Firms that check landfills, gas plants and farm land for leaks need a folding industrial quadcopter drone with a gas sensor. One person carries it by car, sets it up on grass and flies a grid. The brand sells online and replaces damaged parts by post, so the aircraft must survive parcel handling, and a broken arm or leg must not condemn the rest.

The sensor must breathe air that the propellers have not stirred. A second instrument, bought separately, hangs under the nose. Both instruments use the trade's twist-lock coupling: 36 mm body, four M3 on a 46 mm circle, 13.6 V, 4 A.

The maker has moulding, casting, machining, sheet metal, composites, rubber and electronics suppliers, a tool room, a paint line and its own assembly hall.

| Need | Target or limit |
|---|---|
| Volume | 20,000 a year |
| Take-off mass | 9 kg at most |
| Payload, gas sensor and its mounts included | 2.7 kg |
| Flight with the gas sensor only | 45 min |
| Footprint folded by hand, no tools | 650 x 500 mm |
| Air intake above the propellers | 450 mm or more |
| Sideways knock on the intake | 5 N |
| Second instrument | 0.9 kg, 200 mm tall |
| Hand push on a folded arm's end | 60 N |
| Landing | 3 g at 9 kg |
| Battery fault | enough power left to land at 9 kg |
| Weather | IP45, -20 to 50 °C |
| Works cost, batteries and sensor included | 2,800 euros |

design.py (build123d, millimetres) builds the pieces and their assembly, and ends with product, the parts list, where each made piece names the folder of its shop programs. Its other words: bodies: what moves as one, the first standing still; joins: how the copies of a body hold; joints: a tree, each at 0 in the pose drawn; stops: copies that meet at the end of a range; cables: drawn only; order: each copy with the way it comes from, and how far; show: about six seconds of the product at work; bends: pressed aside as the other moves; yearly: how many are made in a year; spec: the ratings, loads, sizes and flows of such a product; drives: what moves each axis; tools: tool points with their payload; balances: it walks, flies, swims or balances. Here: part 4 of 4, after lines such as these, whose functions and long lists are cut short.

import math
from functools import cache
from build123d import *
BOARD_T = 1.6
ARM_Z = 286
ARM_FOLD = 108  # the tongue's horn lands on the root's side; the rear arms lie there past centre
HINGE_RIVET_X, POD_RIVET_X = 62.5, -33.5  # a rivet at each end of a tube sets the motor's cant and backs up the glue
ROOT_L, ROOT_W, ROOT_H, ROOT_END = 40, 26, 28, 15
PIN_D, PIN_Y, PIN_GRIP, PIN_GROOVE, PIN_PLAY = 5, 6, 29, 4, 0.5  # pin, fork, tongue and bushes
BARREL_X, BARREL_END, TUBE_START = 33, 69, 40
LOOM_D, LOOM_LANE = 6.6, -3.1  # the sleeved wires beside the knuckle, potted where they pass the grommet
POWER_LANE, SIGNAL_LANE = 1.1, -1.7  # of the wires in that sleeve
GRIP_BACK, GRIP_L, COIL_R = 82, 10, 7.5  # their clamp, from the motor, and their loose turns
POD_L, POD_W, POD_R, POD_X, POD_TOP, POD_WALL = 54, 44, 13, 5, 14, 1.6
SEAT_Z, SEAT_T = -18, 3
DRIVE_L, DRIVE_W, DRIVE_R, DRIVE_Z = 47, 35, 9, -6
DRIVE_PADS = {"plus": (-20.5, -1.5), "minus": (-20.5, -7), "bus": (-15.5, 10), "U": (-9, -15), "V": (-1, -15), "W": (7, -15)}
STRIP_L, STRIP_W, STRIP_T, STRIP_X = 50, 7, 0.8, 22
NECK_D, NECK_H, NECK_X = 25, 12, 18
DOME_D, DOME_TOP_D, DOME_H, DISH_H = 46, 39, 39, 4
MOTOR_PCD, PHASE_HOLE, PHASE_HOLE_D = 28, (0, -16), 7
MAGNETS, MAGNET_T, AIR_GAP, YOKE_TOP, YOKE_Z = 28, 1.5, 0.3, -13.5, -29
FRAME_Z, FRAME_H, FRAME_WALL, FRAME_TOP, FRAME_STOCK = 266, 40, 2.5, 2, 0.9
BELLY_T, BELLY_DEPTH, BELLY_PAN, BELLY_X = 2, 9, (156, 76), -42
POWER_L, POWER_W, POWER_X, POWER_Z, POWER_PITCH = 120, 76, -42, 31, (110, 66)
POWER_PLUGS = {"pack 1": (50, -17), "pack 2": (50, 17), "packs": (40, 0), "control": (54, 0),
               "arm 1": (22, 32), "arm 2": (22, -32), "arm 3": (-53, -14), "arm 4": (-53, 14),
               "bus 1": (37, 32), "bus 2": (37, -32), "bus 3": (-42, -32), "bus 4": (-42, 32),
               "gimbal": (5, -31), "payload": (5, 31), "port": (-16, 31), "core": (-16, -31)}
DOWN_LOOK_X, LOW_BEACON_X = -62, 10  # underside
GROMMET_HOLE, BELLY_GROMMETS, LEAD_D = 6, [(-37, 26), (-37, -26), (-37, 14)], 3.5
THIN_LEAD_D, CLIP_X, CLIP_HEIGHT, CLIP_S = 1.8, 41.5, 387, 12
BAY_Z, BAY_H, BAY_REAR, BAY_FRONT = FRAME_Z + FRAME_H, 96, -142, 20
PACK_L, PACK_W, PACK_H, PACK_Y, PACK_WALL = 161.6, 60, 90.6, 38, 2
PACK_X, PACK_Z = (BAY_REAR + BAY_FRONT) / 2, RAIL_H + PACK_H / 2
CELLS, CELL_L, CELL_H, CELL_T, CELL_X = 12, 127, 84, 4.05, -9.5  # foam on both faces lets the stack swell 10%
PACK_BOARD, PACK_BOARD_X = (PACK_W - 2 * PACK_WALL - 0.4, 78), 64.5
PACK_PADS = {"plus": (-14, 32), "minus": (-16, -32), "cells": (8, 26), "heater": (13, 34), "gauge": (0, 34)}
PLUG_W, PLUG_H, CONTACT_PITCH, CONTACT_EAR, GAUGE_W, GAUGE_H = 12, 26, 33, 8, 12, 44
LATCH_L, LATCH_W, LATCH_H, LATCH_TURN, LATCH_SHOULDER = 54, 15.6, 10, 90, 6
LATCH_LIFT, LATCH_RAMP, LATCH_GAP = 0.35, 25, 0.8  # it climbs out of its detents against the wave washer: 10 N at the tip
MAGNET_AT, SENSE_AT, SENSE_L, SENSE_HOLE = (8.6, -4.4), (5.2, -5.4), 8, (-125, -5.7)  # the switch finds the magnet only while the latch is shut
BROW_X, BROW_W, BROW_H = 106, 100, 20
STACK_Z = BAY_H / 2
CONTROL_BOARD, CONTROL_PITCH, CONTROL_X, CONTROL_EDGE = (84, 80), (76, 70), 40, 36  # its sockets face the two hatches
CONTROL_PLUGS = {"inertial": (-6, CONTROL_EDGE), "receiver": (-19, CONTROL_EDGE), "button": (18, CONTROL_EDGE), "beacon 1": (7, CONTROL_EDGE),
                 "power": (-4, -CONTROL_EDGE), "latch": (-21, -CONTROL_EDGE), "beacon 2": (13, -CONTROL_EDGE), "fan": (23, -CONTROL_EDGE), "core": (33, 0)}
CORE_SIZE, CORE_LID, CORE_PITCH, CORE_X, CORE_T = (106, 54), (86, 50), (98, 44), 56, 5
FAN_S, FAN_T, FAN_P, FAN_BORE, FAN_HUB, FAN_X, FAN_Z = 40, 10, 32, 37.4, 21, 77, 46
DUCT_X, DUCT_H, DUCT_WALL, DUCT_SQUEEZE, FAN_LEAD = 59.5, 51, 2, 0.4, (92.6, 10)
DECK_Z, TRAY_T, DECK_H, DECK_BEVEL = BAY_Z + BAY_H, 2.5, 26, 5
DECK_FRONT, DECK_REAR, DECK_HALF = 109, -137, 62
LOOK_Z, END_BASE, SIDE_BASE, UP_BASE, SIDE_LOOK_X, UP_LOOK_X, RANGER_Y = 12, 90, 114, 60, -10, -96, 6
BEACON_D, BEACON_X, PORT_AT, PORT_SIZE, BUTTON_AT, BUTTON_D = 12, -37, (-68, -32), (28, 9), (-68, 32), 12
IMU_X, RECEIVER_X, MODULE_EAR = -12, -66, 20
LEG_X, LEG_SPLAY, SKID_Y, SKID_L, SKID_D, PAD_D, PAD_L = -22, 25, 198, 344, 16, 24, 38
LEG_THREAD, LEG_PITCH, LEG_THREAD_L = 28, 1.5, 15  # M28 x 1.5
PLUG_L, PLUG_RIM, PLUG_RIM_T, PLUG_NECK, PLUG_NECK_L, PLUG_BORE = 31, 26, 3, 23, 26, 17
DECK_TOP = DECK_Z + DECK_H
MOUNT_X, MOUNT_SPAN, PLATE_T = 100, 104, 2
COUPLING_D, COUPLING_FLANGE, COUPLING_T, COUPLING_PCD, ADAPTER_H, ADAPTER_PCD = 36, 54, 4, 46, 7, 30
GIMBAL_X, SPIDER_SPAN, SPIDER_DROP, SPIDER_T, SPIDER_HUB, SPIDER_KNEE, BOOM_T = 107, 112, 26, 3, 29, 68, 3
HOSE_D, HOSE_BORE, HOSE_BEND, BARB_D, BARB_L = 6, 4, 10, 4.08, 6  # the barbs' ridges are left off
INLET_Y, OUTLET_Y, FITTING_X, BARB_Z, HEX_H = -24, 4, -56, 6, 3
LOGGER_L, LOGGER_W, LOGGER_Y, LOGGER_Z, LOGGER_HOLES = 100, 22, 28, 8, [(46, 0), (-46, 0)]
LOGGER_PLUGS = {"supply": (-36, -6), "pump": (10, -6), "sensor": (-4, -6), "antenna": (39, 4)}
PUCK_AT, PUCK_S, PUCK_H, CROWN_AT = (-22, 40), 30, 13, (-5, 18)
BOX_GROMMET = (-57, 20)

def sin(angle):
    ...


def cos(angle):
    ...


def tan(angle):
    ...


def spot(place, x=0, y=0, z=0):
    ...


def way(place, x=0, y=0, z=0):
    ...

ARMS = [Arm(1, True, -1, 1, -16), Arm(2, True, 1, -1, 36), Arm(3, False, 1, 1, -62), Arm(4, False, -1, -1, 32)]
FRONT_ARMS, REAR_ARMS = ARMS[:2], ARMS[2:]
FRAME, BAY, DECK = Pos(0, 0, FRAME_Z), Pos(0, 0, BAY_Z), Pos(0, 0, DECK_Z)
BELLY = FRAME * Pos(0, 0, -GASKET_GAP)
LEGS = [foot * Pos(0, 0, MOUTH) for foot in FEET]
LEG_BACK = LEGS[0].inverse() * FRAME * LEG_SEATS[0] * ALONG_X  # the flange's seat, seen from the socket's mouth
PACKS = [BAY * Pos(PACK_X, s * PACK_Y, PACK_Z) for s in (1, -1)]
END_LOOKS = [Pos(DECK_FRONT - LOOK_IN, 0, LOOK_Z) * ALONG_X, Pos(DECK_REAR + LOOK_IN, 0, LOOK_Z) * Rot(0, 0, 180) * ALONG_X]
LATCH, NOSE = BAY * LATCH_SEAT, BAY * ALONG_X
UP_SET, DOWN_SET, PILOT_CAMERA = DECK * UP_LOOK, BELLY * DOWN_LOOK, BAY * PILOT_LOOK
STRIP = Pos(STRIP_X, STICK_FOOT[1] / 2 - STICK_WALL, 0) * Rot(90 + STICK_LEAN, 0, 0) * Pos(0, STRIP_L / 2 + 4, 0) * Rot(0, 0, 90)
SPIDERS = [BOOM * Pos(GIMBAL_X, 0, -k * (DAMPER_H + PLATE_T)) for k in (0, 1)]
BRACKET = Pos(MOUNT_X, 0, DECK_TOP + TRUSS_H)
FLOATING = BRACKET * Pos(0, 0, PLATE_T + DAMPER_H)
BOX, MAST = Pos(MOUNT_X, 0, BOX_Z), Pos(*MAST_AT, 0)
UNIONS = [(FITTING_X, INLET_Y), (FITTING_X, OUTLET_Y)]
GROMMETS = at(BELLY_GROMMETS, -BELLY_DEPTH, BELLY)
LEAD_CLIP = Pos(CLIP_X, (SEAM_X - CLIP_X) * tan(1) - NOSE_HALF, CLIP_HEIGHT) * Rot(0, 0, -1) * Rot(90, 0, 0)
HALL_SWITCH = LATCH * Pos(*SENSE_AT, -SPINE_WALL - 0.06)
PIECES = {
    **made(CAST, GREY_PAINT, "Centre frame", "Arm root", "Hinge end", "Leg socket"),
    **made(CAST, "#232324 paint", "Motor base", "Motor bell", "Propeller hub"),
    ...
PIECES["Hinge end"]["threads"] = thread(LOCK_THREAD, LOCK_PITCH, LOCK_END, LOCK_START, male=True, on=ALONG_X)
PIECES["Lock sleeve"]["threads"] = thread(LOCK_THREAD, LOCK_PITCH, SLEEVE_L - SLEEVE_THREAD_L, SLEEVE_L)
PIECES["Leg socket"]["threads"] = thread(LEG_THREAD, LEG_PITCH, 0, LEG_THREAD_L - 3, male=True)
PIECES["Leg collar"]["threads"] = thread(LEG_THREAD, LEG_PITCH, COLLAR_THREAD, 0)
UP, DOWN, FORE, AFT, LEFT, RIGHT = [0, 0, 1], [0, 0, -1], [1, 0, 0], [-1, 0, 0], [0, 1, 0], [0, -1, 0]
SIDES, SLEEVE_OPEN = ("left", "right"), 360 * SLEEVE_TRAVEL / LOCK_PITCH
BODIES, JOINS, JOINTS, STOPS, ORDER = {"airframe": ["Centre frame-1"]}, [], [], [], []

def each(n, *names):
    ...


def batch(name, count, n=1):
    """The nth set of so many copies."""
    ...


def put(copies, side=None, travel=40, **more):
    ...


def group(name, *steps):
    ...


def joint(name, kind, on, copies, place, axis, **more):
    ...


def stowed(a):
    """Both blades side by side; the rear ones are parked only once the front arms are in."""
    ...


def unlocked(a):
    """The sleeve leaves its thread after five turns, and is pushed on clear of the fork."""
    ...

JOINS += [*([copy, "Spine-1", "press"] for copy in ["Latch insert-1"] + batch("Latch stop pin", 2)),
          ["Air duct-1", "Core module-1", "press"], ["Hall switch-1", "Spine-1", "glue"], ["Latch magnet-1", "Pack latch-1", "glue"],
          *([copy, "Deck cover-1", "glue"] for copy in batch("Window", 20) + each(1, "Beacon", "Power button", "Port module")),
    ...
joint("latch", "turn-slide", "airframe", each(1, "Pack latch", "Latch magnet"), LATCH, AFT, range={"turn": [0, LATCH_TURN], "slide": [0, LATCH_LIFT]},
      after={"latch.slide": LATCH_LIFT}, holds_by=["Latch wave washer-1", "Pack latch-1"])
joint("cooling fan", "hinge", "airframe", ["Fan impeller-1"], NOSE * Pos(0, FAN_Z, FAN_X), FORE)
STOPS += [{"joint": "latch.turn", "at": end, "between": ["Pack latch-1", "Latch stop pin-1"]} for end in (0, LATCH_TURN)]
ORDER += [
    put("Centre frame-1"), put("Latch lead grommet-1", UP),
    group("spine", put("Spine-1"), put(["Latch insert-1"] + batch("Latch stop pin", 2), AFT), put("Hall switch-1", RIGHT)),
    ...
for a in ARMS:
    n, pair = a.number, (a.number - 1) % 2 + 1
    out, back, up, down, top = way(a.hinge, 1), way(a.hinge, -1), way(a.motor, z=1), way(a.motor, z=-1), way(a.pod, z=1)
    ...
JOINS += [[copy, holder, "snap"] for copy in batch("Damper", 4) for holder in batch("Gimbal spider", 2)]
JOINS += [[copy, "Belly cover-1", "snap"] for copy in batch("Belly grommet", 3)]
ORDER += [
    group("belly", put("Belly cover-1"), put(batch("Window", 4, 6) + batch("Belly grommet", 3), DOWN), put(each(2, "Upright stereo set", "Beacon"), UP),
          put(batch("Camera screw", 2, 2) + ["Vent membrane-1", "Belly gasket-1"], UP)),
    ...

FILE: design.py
# ---------------------------------------------------------------- legs
for n, (side, leg) in enumerate(zip(SIDES, LEGS), 1):
    up, down, along, out = way(leg, z=1), way(leg, z=-1), way(leg, 1), way(leg * LEG_BACK, z=1)
    undone = 360 * math.ceil((PLUG_L + 5) / LEG_PITCH)
    pads = batch("Skid pad", 2, n)
    joint(f"{side} landing gear", "slide", "airframe", each(n, "Leg plug", "Leg strut", "Skid tee", "Skid tube", "Plug pin", "Tee pin") + pads, leg, down,
          range=[0, PLUG_L + 5], comes_out=True, lifted=True, after={f"{side} collar": undone})
    joint(f"{side} collar", "screw", "airframe", each(n, "Leg collar"), leg, down, pitch=LEG_PITCH, range=[0, undone], comes_out=True,
          holds_by=each(n, "Collar O-ring", "Leg collar"))
    JOINS += [[*each(n, "Leg strut", "Leg plug"), "glue"], [*each(n, "Leg strut", "Skid tee"), "glue"], [*each(n, "Skid tube", "Skid tee"), "glue"],
              [*each(n, "Collar O-ring", "Leg socket"), "press"],  # stretched into its groove
              [*each(n, "Plug pin", "Leg plug"), "press"], [*each(n, "Tee pin", "Skid tee"), "press"],
              [*each(n, "Socket pin", "Leg socket"), "press"], *([copy, f"Skid tube-{n}", "press"] for copy in pads)]
    ORDER += [
        group(f"socket {n}", put(f"Leg socket-{n}"), put(f"Socket pin-{n}", along, 50), put(f"Collar O-ring-{n}", down)),
        put(f"@socket {n}", out), put(batch("Socket screw, thread lock", 4, n), out, 60),
        group(f"leg {n}", put(f"Leg plug-{n}"), put(f"Leg collar-{n}", down, 50), put(f"Leg strut-{n}", down), put(f"Skid tee-{n}", down),
              put(each(n, "Plug pin", "Tee pin"), way(leg, y=1)), put(f"Skid tube-{n}", along, 210), put(pads[0], along), put(pads[1], way(leg, -1))),
        put(f"@leg {n}", down),
    ]

# ---------------------------------------------------------------- upper mount, gas sensor, mast
JOINS += [[copy, holder, "snap"] for copy in batch("Damper", 4, 2) for holder in each(1, "Bracket plate", "Floating plate")]
GAS_LINE = ["Intake hose-1", "Hose union-1", "Elbow hose-1", "Gas filter-1", "Link hose-1", "Gas pump-1", "Return hose-1", "CO2 sensor-1",
            "Elbow hose-2", "Hose union-2", "Exhaust hose-1"]
JOINS += [[one, other, "press"] for one, other in zip(GAS_LINE, GAS_LINE[1:])]  # hoses stretched over barbs
JOINS += [["Mast-1", "Mast socket-1", "glue"], ["Mast-1", "Mast head-1", "glue"], ["Logger antenna-1", "Deck cover-1", "glue"],
          ["Vent membrane-2", "Sensor lid-1", "glue"], ["Box grommet-1", "Sensor box-1", "snap"],
          *([tie, held, "tie"] for tie in batch("Cable tie", 2) for held in each(1, "Mast", "Intake hose"))]
ORDER += [
    put("Mast socket-1", UP), put(batch("Mast screw", 2), UP), put("Logger antenna-1", UP),
    put(batch("Bracket truss", 2), UP), put("Bracket plate-1", UP), put(batch("Bracket screw", 4) + batch("Truss screw", 2), UP),
    put(batch("Damper", 4, 2), UP),
    group("payload mount", put("Floating plate-1"), put(each(1, "Payload coupling", "Adapter ring"), UP), put(batch("Coupling screw", 4, 2), DOWN)),
    put("@payload mount", UP),
    group("gas line", put("Gas pump-1"), put("Link hose-1", AFT), put("Gas filter-1", AFT), put("Return hose-1", FORE), put("CO2 sensor-1", AFT, 7),
          put(batch("Elbow hose", 2), AFT)),
    group("sensor box", put("Sensor box-1"), put(batch("Hose union", 2) + ["Box grommet-1"], DOWN), put(batch("Union nut", 2), UP),
          put("Exhaust hose-1", DOWN)),
    put("@sensor box", UP), put(batch("Adapter screw", 4), UP), put("@gas line", UP), put("Logger board-1", UP), put(batch("Sensor screw", 6), UP),
    put("Sensor lid-1", UP), put(batch("Lid screw", 4) + ["Vent membrane-2"], UP), put("Mast-1", UP, 110), put("Mast head-1", UP),
    put("Intake hose-1", in_place="threaded"), put(batch("Cable tie", 2), in_place="tied"),
]
for a in ARMS:
    ORDER += [put(f"@propeller {a.number}", way(a.motor, z=-1)), put(batch("Hub screw, thread lock", 2, a.number), way(a.motor, z=-1))]

# ---------------------------------------------------------------- packs and latch
for n, (side, pack) in enumerate(zip(SIDES, PACKS), 1):
    shells, pads = each(n, "Pack shell", "Pack cover"), batch("Warming pad", 2, n)
    joint(f"{side} pack", "slide", "airframe", shells + pads + each(n, "Battery cells", "Pack board", "Pack socket", "Charge gauge"), pack, AFT,
          range=[0, PACK_L + 5], comes_out=True, after={"latch.turn": LATCH_TURN})
    # The shells are welded ultrasonically
    JOINS += [[*shells, "weld"], [*each(n, "Pack socket", "Pack board"), "solder"],
              *([copy, half, "glue"] for copy in each(n, "Charge gauge", "Pack socket") for half in shells),
              *([foil, other, "glue"] for foil, half in zip(pads, shells) for other in (half, f"Battery cells-{n}"))]
    ORDER += [
        group(f"pack board {n}", put(f"Pack board-{n}"), put(f"Pack socket-{n}", FORE)),
        group(f"pack {n}", put(shells[0]), *(put(copy, LEFT, 60) for copy in (pads[0], f"Battery cells-{n}", f"@pack board {n}",
                                                                           f"Charge gauge-{n}", pads[1], shells[1]))),
        put(f"@pack {n}", AFT, 170),
    ]
ORDER += [group("latch", put("Pack latch-1"), put("Latch magnet-1", FORE)),
          put("@latch", AFT), put("Latch wave washer-1", AFT), put("Latch shoulder screw-1", AFT)]

# ================================================================ wiring
CABLES = []
RED, SLEEVED, SIGNAL, COAX = "#c0281e plastic", "black rubber", "#d8d8d2 plastic", "#8a8d90 plastic"
LOOM_Z, FLOOR_Z = FRAME_Z + 6, DECK_Z + 5  # under the power board's plugs; under the deck's modules
CORE_LOW, CORE_TOP = (BAY_Z + STACK_Z + s * CORE_SIZE[1] / 2 for s in (-1, 1))
EDGE_X, RISER_X = CORE_X + 1, CONTROL_X + BOARD_T + 1.6  # where leads leave the core module and the flight control board


def on(body, place, *points):
    return [(body, Vector(spot(place, *point))) for point in points]


def fixed(*points):
    return on("airframe", Location(), *points)


def cable(d, finish, *runs):
    """Straight from corner to corner, bent at three diameters' radius. The cores in one jacket are one cable, with no plug drawn"""
    bodies, corners = zip(*sum(runs, []))
    legs = [end - start for start, end in zip(corners, corners[1:])]
    leads = [0, *(3 * d * tan(one.get_angle(other) / 2) for one, other in zip(legs, legs[1:])), 0]
    through = []
    for k, leg in enumerate(legs):
        along, share = leg.normalized(), leg.length / max(leg.length, leads[k] + leads[k + 1])
        for body, point in ((bodies[k], corners[k] + along * leads[k] * share), (bodies[k + 1], corners[k + 1] - along * leads[k + 1] * share)):
            if not through or (point - Vector(through[-1][1])).length > 0.5:
                through.append([body, spot(Location(), *point), way(Location(), *along)])
    CABLES.append({"d": d, "finish": finish, "through": through})


def pair(d, *runs):
    for finish, k in ((RED, 0.5), (SLEEVED, -0.5)):
        cable(d, finish, [(body, corner + Vector(1, 1, 1) * k * d) for body, corner in sum(runs, [])])


def power_plug(name, z=LOOM_Z, dx=0, dy=0):
    x, y = POWER_X + POWER_PLUGS[name][0] + dx, dy - POWER_PLUGS[name][1]
    return fixed((x, y, FRAME_Z + POWER_Z - BOARD_T), (x, y, z))


def control_plug(name, z):
    y, height = CONTROL_PLUGS[name]
    return fixed((RISER_X, y, BAY_Z + STACK_Z + height), (RISER_X, y, z))


def logger_lead(name, *route):
    x, y = LOGGER_PLUGS[name][0], LOGGER_Y + LOGGER_PLUGS[name][1]
    return on("airframe", BOX, (x, y, LOGGER_Z + BOARD_T), (x, y, route[0][2]), *route)


def below_core(y, z):
    return fixed((EDGE_X, y, CORE_LOW), (EDGE_X, y, CORE_LOW - 5), (EDGE_X - 3.5, y, CORE_LOW - 13), (EDGE_X - 3.5, y, z))


def above_core(y, z):
    return fixed((EDGE_X, y, CORE_TOP), (EDGE_X, y, z))


def through_hinge(a, y, z, back=16):
    """y, z: from the middle of the loom."""
    lane = y + LOOM_LANE
    return (on("airframe", a.hinge, (-ROOT_L - back, y, z), (8 - ROOT_L, y, z), (-16, lane, z), (-PIN_Y, lane, z))
            + on(f"{a.name} arm", a.hinge, (PIN_Y, lane, z), (14, lane, z), (26, y, z), (TUBE_START + 8, y, z)))


def through_arm(a, y, z):
    """Three loose turns in the tube hold over 40 mm of slack; folding draws 20."""
    first, grip, angle = HINGE_RIVET_X + 18, a.reach - GRIP_BACK, math.degrees(math.atan2(z, y))
    coil = [(first + (grip - 18 - first) * k / 12, COIL_R * cos(angle + 90 * k), COIL_R * sin(angle + 90 * k)) for k in range(13)]
    return through_hinge(a, y, z)[:-1] + on(f"{a.name} arm", a.hinge, (first - 14, y, z), *coil, (grip - 3, y, z), (grip + GRIP_L + 3, y, z))


for a in ARMS:
    arm, s, top = f"{a.name} arm", a.side, DRIVE_Z + BOARD_T
    pads = {name: (POD_X + x, y) for name, (x, y) in DRIVE_PADS.items()}
    for name, finish, k in (("plus", RED, 1), ("minus", SLEEVED, -1)):
        (x, y), z = pads[name], LOOM_Z + 4 + 1.5 * k
        start = power_plug(f"arm {a.number}", z, dy=-2.5 * k) + fixed((30, 40 * s, z)) if a.front else power_plug(f"arm {a.number}", z, 2.5 * k)
        cable(2.6, finish, start, through_arm(a, POWER_LANE, 1.5 * k), on(arm, a.pod, (-45, y / 2, 3.4), (x, y, 3.4), (x, y, top)))
    cable(LOOM_D, SLEEVED, through_hinge(a, 0, 0, 8))
    x, y = pads["bus"]
    cable(1.8, SIGNAL, power_plug(f"bus {a.number}", ARM_Z - 3), through_arm(a, SIGNAL_LANE, 1.65),
          on(arm, a.pod, (-45, 6, 4.5), (x - 8, 6, 4.5), (x, y, 4.5), (x, y, top)))
    for k, phase in enumerate("UVW", -1):
        x, y = PHASE_HOLE[0] + 1.6 * k, PHASE_HOLE[1]
        cable(1.6, SLEEVED, on(arm, a.pod, (*pads[phase], DRIVE_Z), (*pads[phase], DRIVE_Z - 3.5)),
              on(arm, a.motor, (x, y, SEAT_T + 2.5), (x, y, -4), (3.5 * x, y - 6, -9), (3.5 * x, y - 6, YOKE_TOP)))
    if a.front:
        feed = POD_TOP + STRIP_L / 2 + 4
        cable(1.4, COAX, below_core(28 * s, ARM_Z - 4), through_arm(a, SIGNAL_LANE, 0),
              on(arm, a.pod, (-45, 1.5, 6.5), (STRIP_X, 0, 6.5), (STRIP_X, 0, feed)), on(arm, a.cap * STRIP, (0, 0, STRIP_T)))
    else:
        radio = below_core(16 * s, LOOM_Z - 1) + fixed((-112, 20 * s, LOOM_Z - 1))
        fix = fixed((RECEIVER_X + 19, 6 * s, FLOOR_Z + 6), (-40, 6 * s, FLOOR_Z + 6), (-32, 6 * s, FLOOR_Z), (34, 6 * s, FLOOR_Z),
                    (34, 6 * s, CORE_TOP), (34, 18 * s, LOOM_Z + 0.5), (-110, 22 * s, LOOM_Z + 0.5))
        for start, z, y in ((radio, 0, 1), (fix, -1.5, 3)):
            cable(1.4, COAX, start, through_arm(a, SIGNAL_LANE, z), on(arm, a.pod, (-45, y, 6.5), (NECK_X, y, 6.5), (NECK_X, y, POD_TOP + NECK_H + DISH_H)))

for side, s, pack in zip(SIDES, (1, -1), PACKS):
    body, face, height, gauge_x = f"{side} pack", CELL_X + CELL_L / 2, BAY_Z + PACK_Z, 4 - PACK_L / 2
    for name, d, finish in (("plus", 4.4, RED), ("minus", 4.4, SLEEVED), ("cells", 1, SIGNAL)):
        cable(d, finish, on(body, pack, (face, *PACK_PADS[name]), (PACK_BOARD_X, *PACK_PADS[name])))
    y, z = PACK_PADS["heater"]
    for foil in (k * (CELLS * CELL_T + 1) / 2 for k in (1, -1)):
        for finish, lane in ((RED, z + 0.8), (SLEEVED, z + 1.7)):
            cable(0.8, finish, on(body, pack, (PACK_BOARD_X, y, lane), (face + 6, y, lane), (face + 3, foil, lane), (face - 4, foil, lane)))
    y, z = PACK_PADS["gauge"]
    cable(0.4, "orange plastic", on(body, pack, (PACK_BOARD_X, y, z), (face + 8, y, z), (face + 8, y, CELL_H / 2 + 0.6), (gauge_x + 2, y, CELL_H / 2 + 0.6),
                                    (gauge_x + 2, y, 18), (gauge_x, y, 18)))
    for finish, y, z in ((RED, 13.4, height + 10), (SLEEVED, 19, height - 10)):
        cable(3.6, finish, fixed((28.2, s * (PACK_Y - PLUG_W / 2), z), (28.2, s * y, z), (28.2, s * y, ARM_Z + 7), (14, s * y, ARM_Z + 7)))
    cable(1.8, SIGNAL, power_plug("packs", ARM_Z - 8, dy=2 * s),
          fixed((36.5, 6 * s, ARM_Z - 8), (36.5, 6 * s, BAY_Z + 6), (36.5, s * PACK_Y, height), (BAY_FRONT + 10, s * PACK_Y, height)))
    cable(1.6, SLEEVED, above_core(24 * s, FLOOR_Z + 10), fixed((46, 38 * s, FLOOR_Z + 10), (46, s * (DECK_HALF - 13.2), FLOOR_Z + 10)))  # side cameras

EYE_Z, SENSE_Z, PORT_Z = DECK_Z + LOOK_Z, BAY_Z + PACK_Z + SENSE_AT[1], DECK_TOP - 7
cable(3, SLEEVED, control_plug("power", ARM_Z - 3), power_plug("control", ARM_Z - 3)[::-1])
cable(3, SLEEVED, power_plug("core", LOOM_Z - 3), fixed((46.5, 28, LOOM_Z - 3), (46.5, 40, CORE_LOW + 15), (CORE_X, 40, CORE_LOW + 15)))
cable(3, SLEEVED, power_plug("port", LOOM_Z - 3),
      fixed((-36, -37, LOOM_Z - 3), (47.5, -28, LOOM_Z - 3), (47.5, -25.5, PORT_Z), (PORT_AT[0] + 16.5, PORT_AT[1] + 1, PORT_Z)))
cable(2.4, SLEEVED, above_core(-19, PORT_Z), fixed((PORT_AT[0] + 16.5, PORT_AT[1] + 4.5, PORT_Z)))  # USB
cable(2, SIGNAL, control_plug("inertial", EYE_Z + 2), fixed((IMU_X + 14, -6, EYE_Z + 2)))
cable(2.2, SIGNAL, control_plug("receiver", EYE_Z + 2), fixed((-30, -19, EYE_Z + 2), (-39, -11, EYE_Z - 1), (RECEIVER_X + 19, -11, EYE_Z - 1)))
pair(0.8, control_plug("button", PORT_Z + 1), fixed((-30, 24, PORT_Z + 1), (BUTTON_AT[0] + 8, BUTTON_AT[1], PORT_Z + 1)))
pair(0.8, control_plug("beacon 1", PORT_Z + 2.6), fixed((BEACON_X + 8.5, 0, PORT_Z + 2.6)))
pair(0.8, control_plug("beacon 2", LOOM_Z - 3), on("airframe", BELLY, (LOW_BEACON_X, 0, 3), (LOW_BEACON_X, 0, 5.5 - BELLY_DEPTH)))
cable(1.6, SIGNAL, on("airframe", NOSE * Pos(0, STACK_Z, 0), (*CONTROL_PLUGS["core"], CONTROL_X + BOARD_T), (*CONTROL_PLUGS["core"], CORE_X)))
pair(0.8, control_plug("fan", BAY_Z - 3), on("airframe", BAY, *((RISER_X + 8, CONTROL_PLUGS["fan"][0], z) for z in (-3, 12))),
     on("airframe", BAY, (*FAN_LEAD, 12), (*FAN_LEAD, FAN_Z - 19.2), (FAN_X + FAN_T, FAN_LEAD[1], FAN_Z - 19.2)))
cable(THIN_LEAD_D, SIGNAL, control_plug("latch", LOOM_Z + 3),
      fixed((0, -9, LOOM_Z + 3), (*SENSE_HOLE, LOOM_Z + 3), (*SENSE_HOLE, SENSE_Z)), on("airframe", HALL_SWITCH, (0, 0, -SENSE_L)))

cable(1.6, SLEEVED, above_core(0, EYE_Z), on("airframe", DECK * END_LOOKS[0], (0, 0, -13)))
cable(1.6, SLEEVED, above_core(12, FLOOR_Z), fixed((-104, 12, FLOOR_Z)), on("airframe", DECK * END_LOOKS[1], (-12, 0, -21), (-12, 0, -13)))
cable(1.6, SLEEVED, above_core(-12, FLOOR_Z), fixed((UP_LOOK_X, -12, FLOOR_Z)), on("airframe", UP_SET, (-12, 0, -13)))
cable(1.6, SLEEVED, above_core(-4, DECK_Z - BROW_H / 2), on("airframe", PILOT_CAMERA, (0, 0, -13)))
cable(1.6, SLEEVED, below_core(3, LOOM_Z + 2.5), fixed((DOWN_LOOK_X, 3, LOOM_Z + 2.5)), on("airframe", DOWN_SET, (0, -3, -13)))

# outside: supply and video to the lower socket, and up the right side, behind the camera's eye, to the sensor's coupling
cable(LEAD_D, SLEEVED, power_plug("gimbal", ARM_Z - 6), on("airframe", GROMMETS[0], (0, 0, 8), (0, 0, -14)),
      fixed((30, 22, FRAME_Z - 22)), on("airframe", SPIDERS[1], (-45, 0, 5), (-COUPLING_D / 2, 0, 5)))
cable(LEAD_D, SLEEVED, below_core(9, LOOM_Z), fixed((*BELLY_GROMMETS[2], LOOM_Z)), on("airframe", GROMMETS[2], (0, 0, -14)),
      fixed((30, 15, FRAME_Z - 22)), on("airframe", SPIDERS[1], (-45, -4.5, 5), (0.6 - COUPLING_D / 2, -4.5, 5)))
cable(LEAD_D, "#8c8a80 plastic", power_plug("payload", ARM_Z - 6), on("airframe", GROMMETS[1], (0, 0, 8), (0, 0, -14)),
      fixed((-26, -36, 228), (-12, -55, 225), (6, -70, 246), (12, -76, 289), (34, -74, 345)),
      on("airframe", LEAD_CLIP, (0, -12, 1 + LEAD_D / 2), (0, 10, 1 + LEAD_D / 2)), fixed((35.5, -65, 410), (36, -64.5, 424), (39, -54, 436), (42, -30, 438)),
      on("airframe", BRACKET, (0, 0, -10)), on("airframe", FLOATING, (0, 0, PLATE_T - 13)))

cable(1.6, SIGNAL, logger_lead("supply", (-42, 13, 20), (-42, 13, 5.5), (0, 1.5, 5.5), (0, 1.5, 0)))
pair(0.8, logger_lead("supply", (-39, 14, 16), (-39, 14, 4), (0, -1.5, 4), (0, -1.5, 0)))
cable(1.6, SIGNAL, logger_lead("sensor", (-4, OUTLET_Y + 8, 20)))
pair(0.8, logger_lead("sensor", (-4, OUTLET_Y + 8, 23)))
pair(0.8, logger_lead("pump", (20, -9, 31), (20, -9, 20), (20, INLET_Y + 9, 20)))
cable(THIN_LEAD_D, SLEEVED, logger_lead("antenna", (-40, 32, 17), (*BOX_GROMMET, 17), (*BOX_GROMMET, -27), (-74, 35, -28)),
      on("airframe", Pos(*PUCK_AT, DECK_TOP), (22, 0, 32), (21, 0, 5), (PUCK_S / 2 - 0.5, 0, 5)))


# ================================================================ product
def for_arms(arms, pose):
    return {name: value for a in arms for name, value in pose(a).items()}


def spun(a, angle=0):
    return {f"{a.name} rotor": 6 * 360 * a.spin + angle}


SHOW = [
    {"light": True, "seconds": 0.2},
    {"move": for_arms(ARMS, spun) | {"cooling fan": 3600}, "seconds": 3, "steady": True},
    {"move": for_arms(ARMS, lambda a: stowed(a) | spun(a, a.park if a.front else a.trail)) | {"latch.slide": LATCH_LIFT}, "seconds": 0.7},
    {"move": for_arms(ARMS, unlocked) | {"latch.turn": LATCH_TURN}, "seconds": 0.8},
    {"move": for_arms(REAR_ARMS, lambda a: {f"{a.name} arm": ARM_FOLD}) | {"right pack": 90}, "seconds": 0.9},
    {"move": for_arms(FRONT_ARMS, lambda a: {f"{a.name} arm": ARM_FOLD}) | {"right pack": 0}, "seconds": 0.9},
    {"move": for_arms(REAR_ARMS, lambda a: spun(a, a.park)) | {"latch.turn": 0}, "seconds": 0.5},
    {"move": {"latch.slide": 0}, "seconds": 0.1},
]

product = {
    "name": "Folding industrial quadcopter drone with gas sensor",
    "yearly": 20000,
    "pieces": PIECES,
    "bodies": BODIES,
    "joins": JOINS,
    "joints": JOINTS,
    "stops": STOPS,
    "bends": [["Latch wave washer-1", "Pack latch-1"]],
    # 120 KV gives 0.08 N m an ampere: 0.5 N m in hover, 0.7 at 9 kg, 1.2 N m and 42 N of thrust at 15 A and 4,500 rpm
    "drives": [{"joint": f"{a.name} rotor", "by": each(a.number, "Stator", "Magnet ring"), "rated": 0.7, "peak": 1.2, "speed": 27000, "brake": False}
               for a in ARMS],
    # 2.7 kg with the sensor; the 1.3 kg that further mounts would carry is put at the frame's middle
    "tools": [{"on": "Gimbal coupling-1", "at": spot(SPIDERS[1], z=-SPIDER_T - COUPLING_T), "payload_kg": 0.93},
              {"on": "Centre frame-1", "at": spot(FRAME, LEG_X, 0, FRAME_H - FRAME_TOP), "payload_kg": 1.3}],
    "balances": True,  # it flies
    # 44 to 52.8 V, 60 A peak: each pack's cells, 40 A fuse and switches, contact block, XT60 and ideal diode to the power board's bus;
    #   in flight a return switch bridges each diode, so that braking rotors charge the packs
    #   each motor, 15 A peak: XT30 and 1.5 mm2, finely stranded in thin silicone, through the arm to its drive board, three phase leads; sensorless, no brake or encoder
    #   each drive board and its lamp: commands by the three-wire lead of the flight CAN bus; warming pads: 0.9 A, fused, from the pack board
    # 12 V, 1 A, power board, backed by the next rail: flight control board, which switches fan and beacons behind a fuse
    # 12 V, 5 A, power board: core module with the seven camera leads, four radio coaxes, the gimbal's video lead and the port's USB lead
    # 5 V 2 A and 3.3 V 0.6 A, flight control board: inertial module (CAN), RTK receiver (UART, two coaxes), latch's Hall switch
    # 13.6 V, 4 A, power board: both couplings, each fused, on the auxiliary CAN bus; the logger board makes 5 V for pump and CO2 sensor
    # 24 V, 4 A, power board: expansion port, fused, on the auxiliary CAN bus
    # The power button wakes the pack boards, or has them open their switches, which cuts the drives; in flight they are stopped by radio
    "cables": CABLES,
    "order": ORDER,
    "show": SHOW,
    # IP45: the sealant in the seams of nose, pods and box and under screw heads, and the boards' lacquer, are not drawn
    "spec": {"grams": 6950, "volts": 52.8, "watts": 630, "run_hours": 0.74, "ip": 45, "use": "outdoor", "celsius": [-20, 50], "rpm": 2900,
             "loads": [{"on": "Propeller hub-1", "newtons": 42, "way": way(ARMS[0].motor, z=1), "at": spot(ARMS[0].hub)}],  # full thrust on the longer arm
             "flows": [{"of": "air", "bar": 0.1, "bore": 2.5, "in": spot(BOX, *UNIONS[0], -HEX_H - BARB_L),
                        "out": spot(BOX, *UNIONS[1], -HEX_H - BARB_L)}]},
}
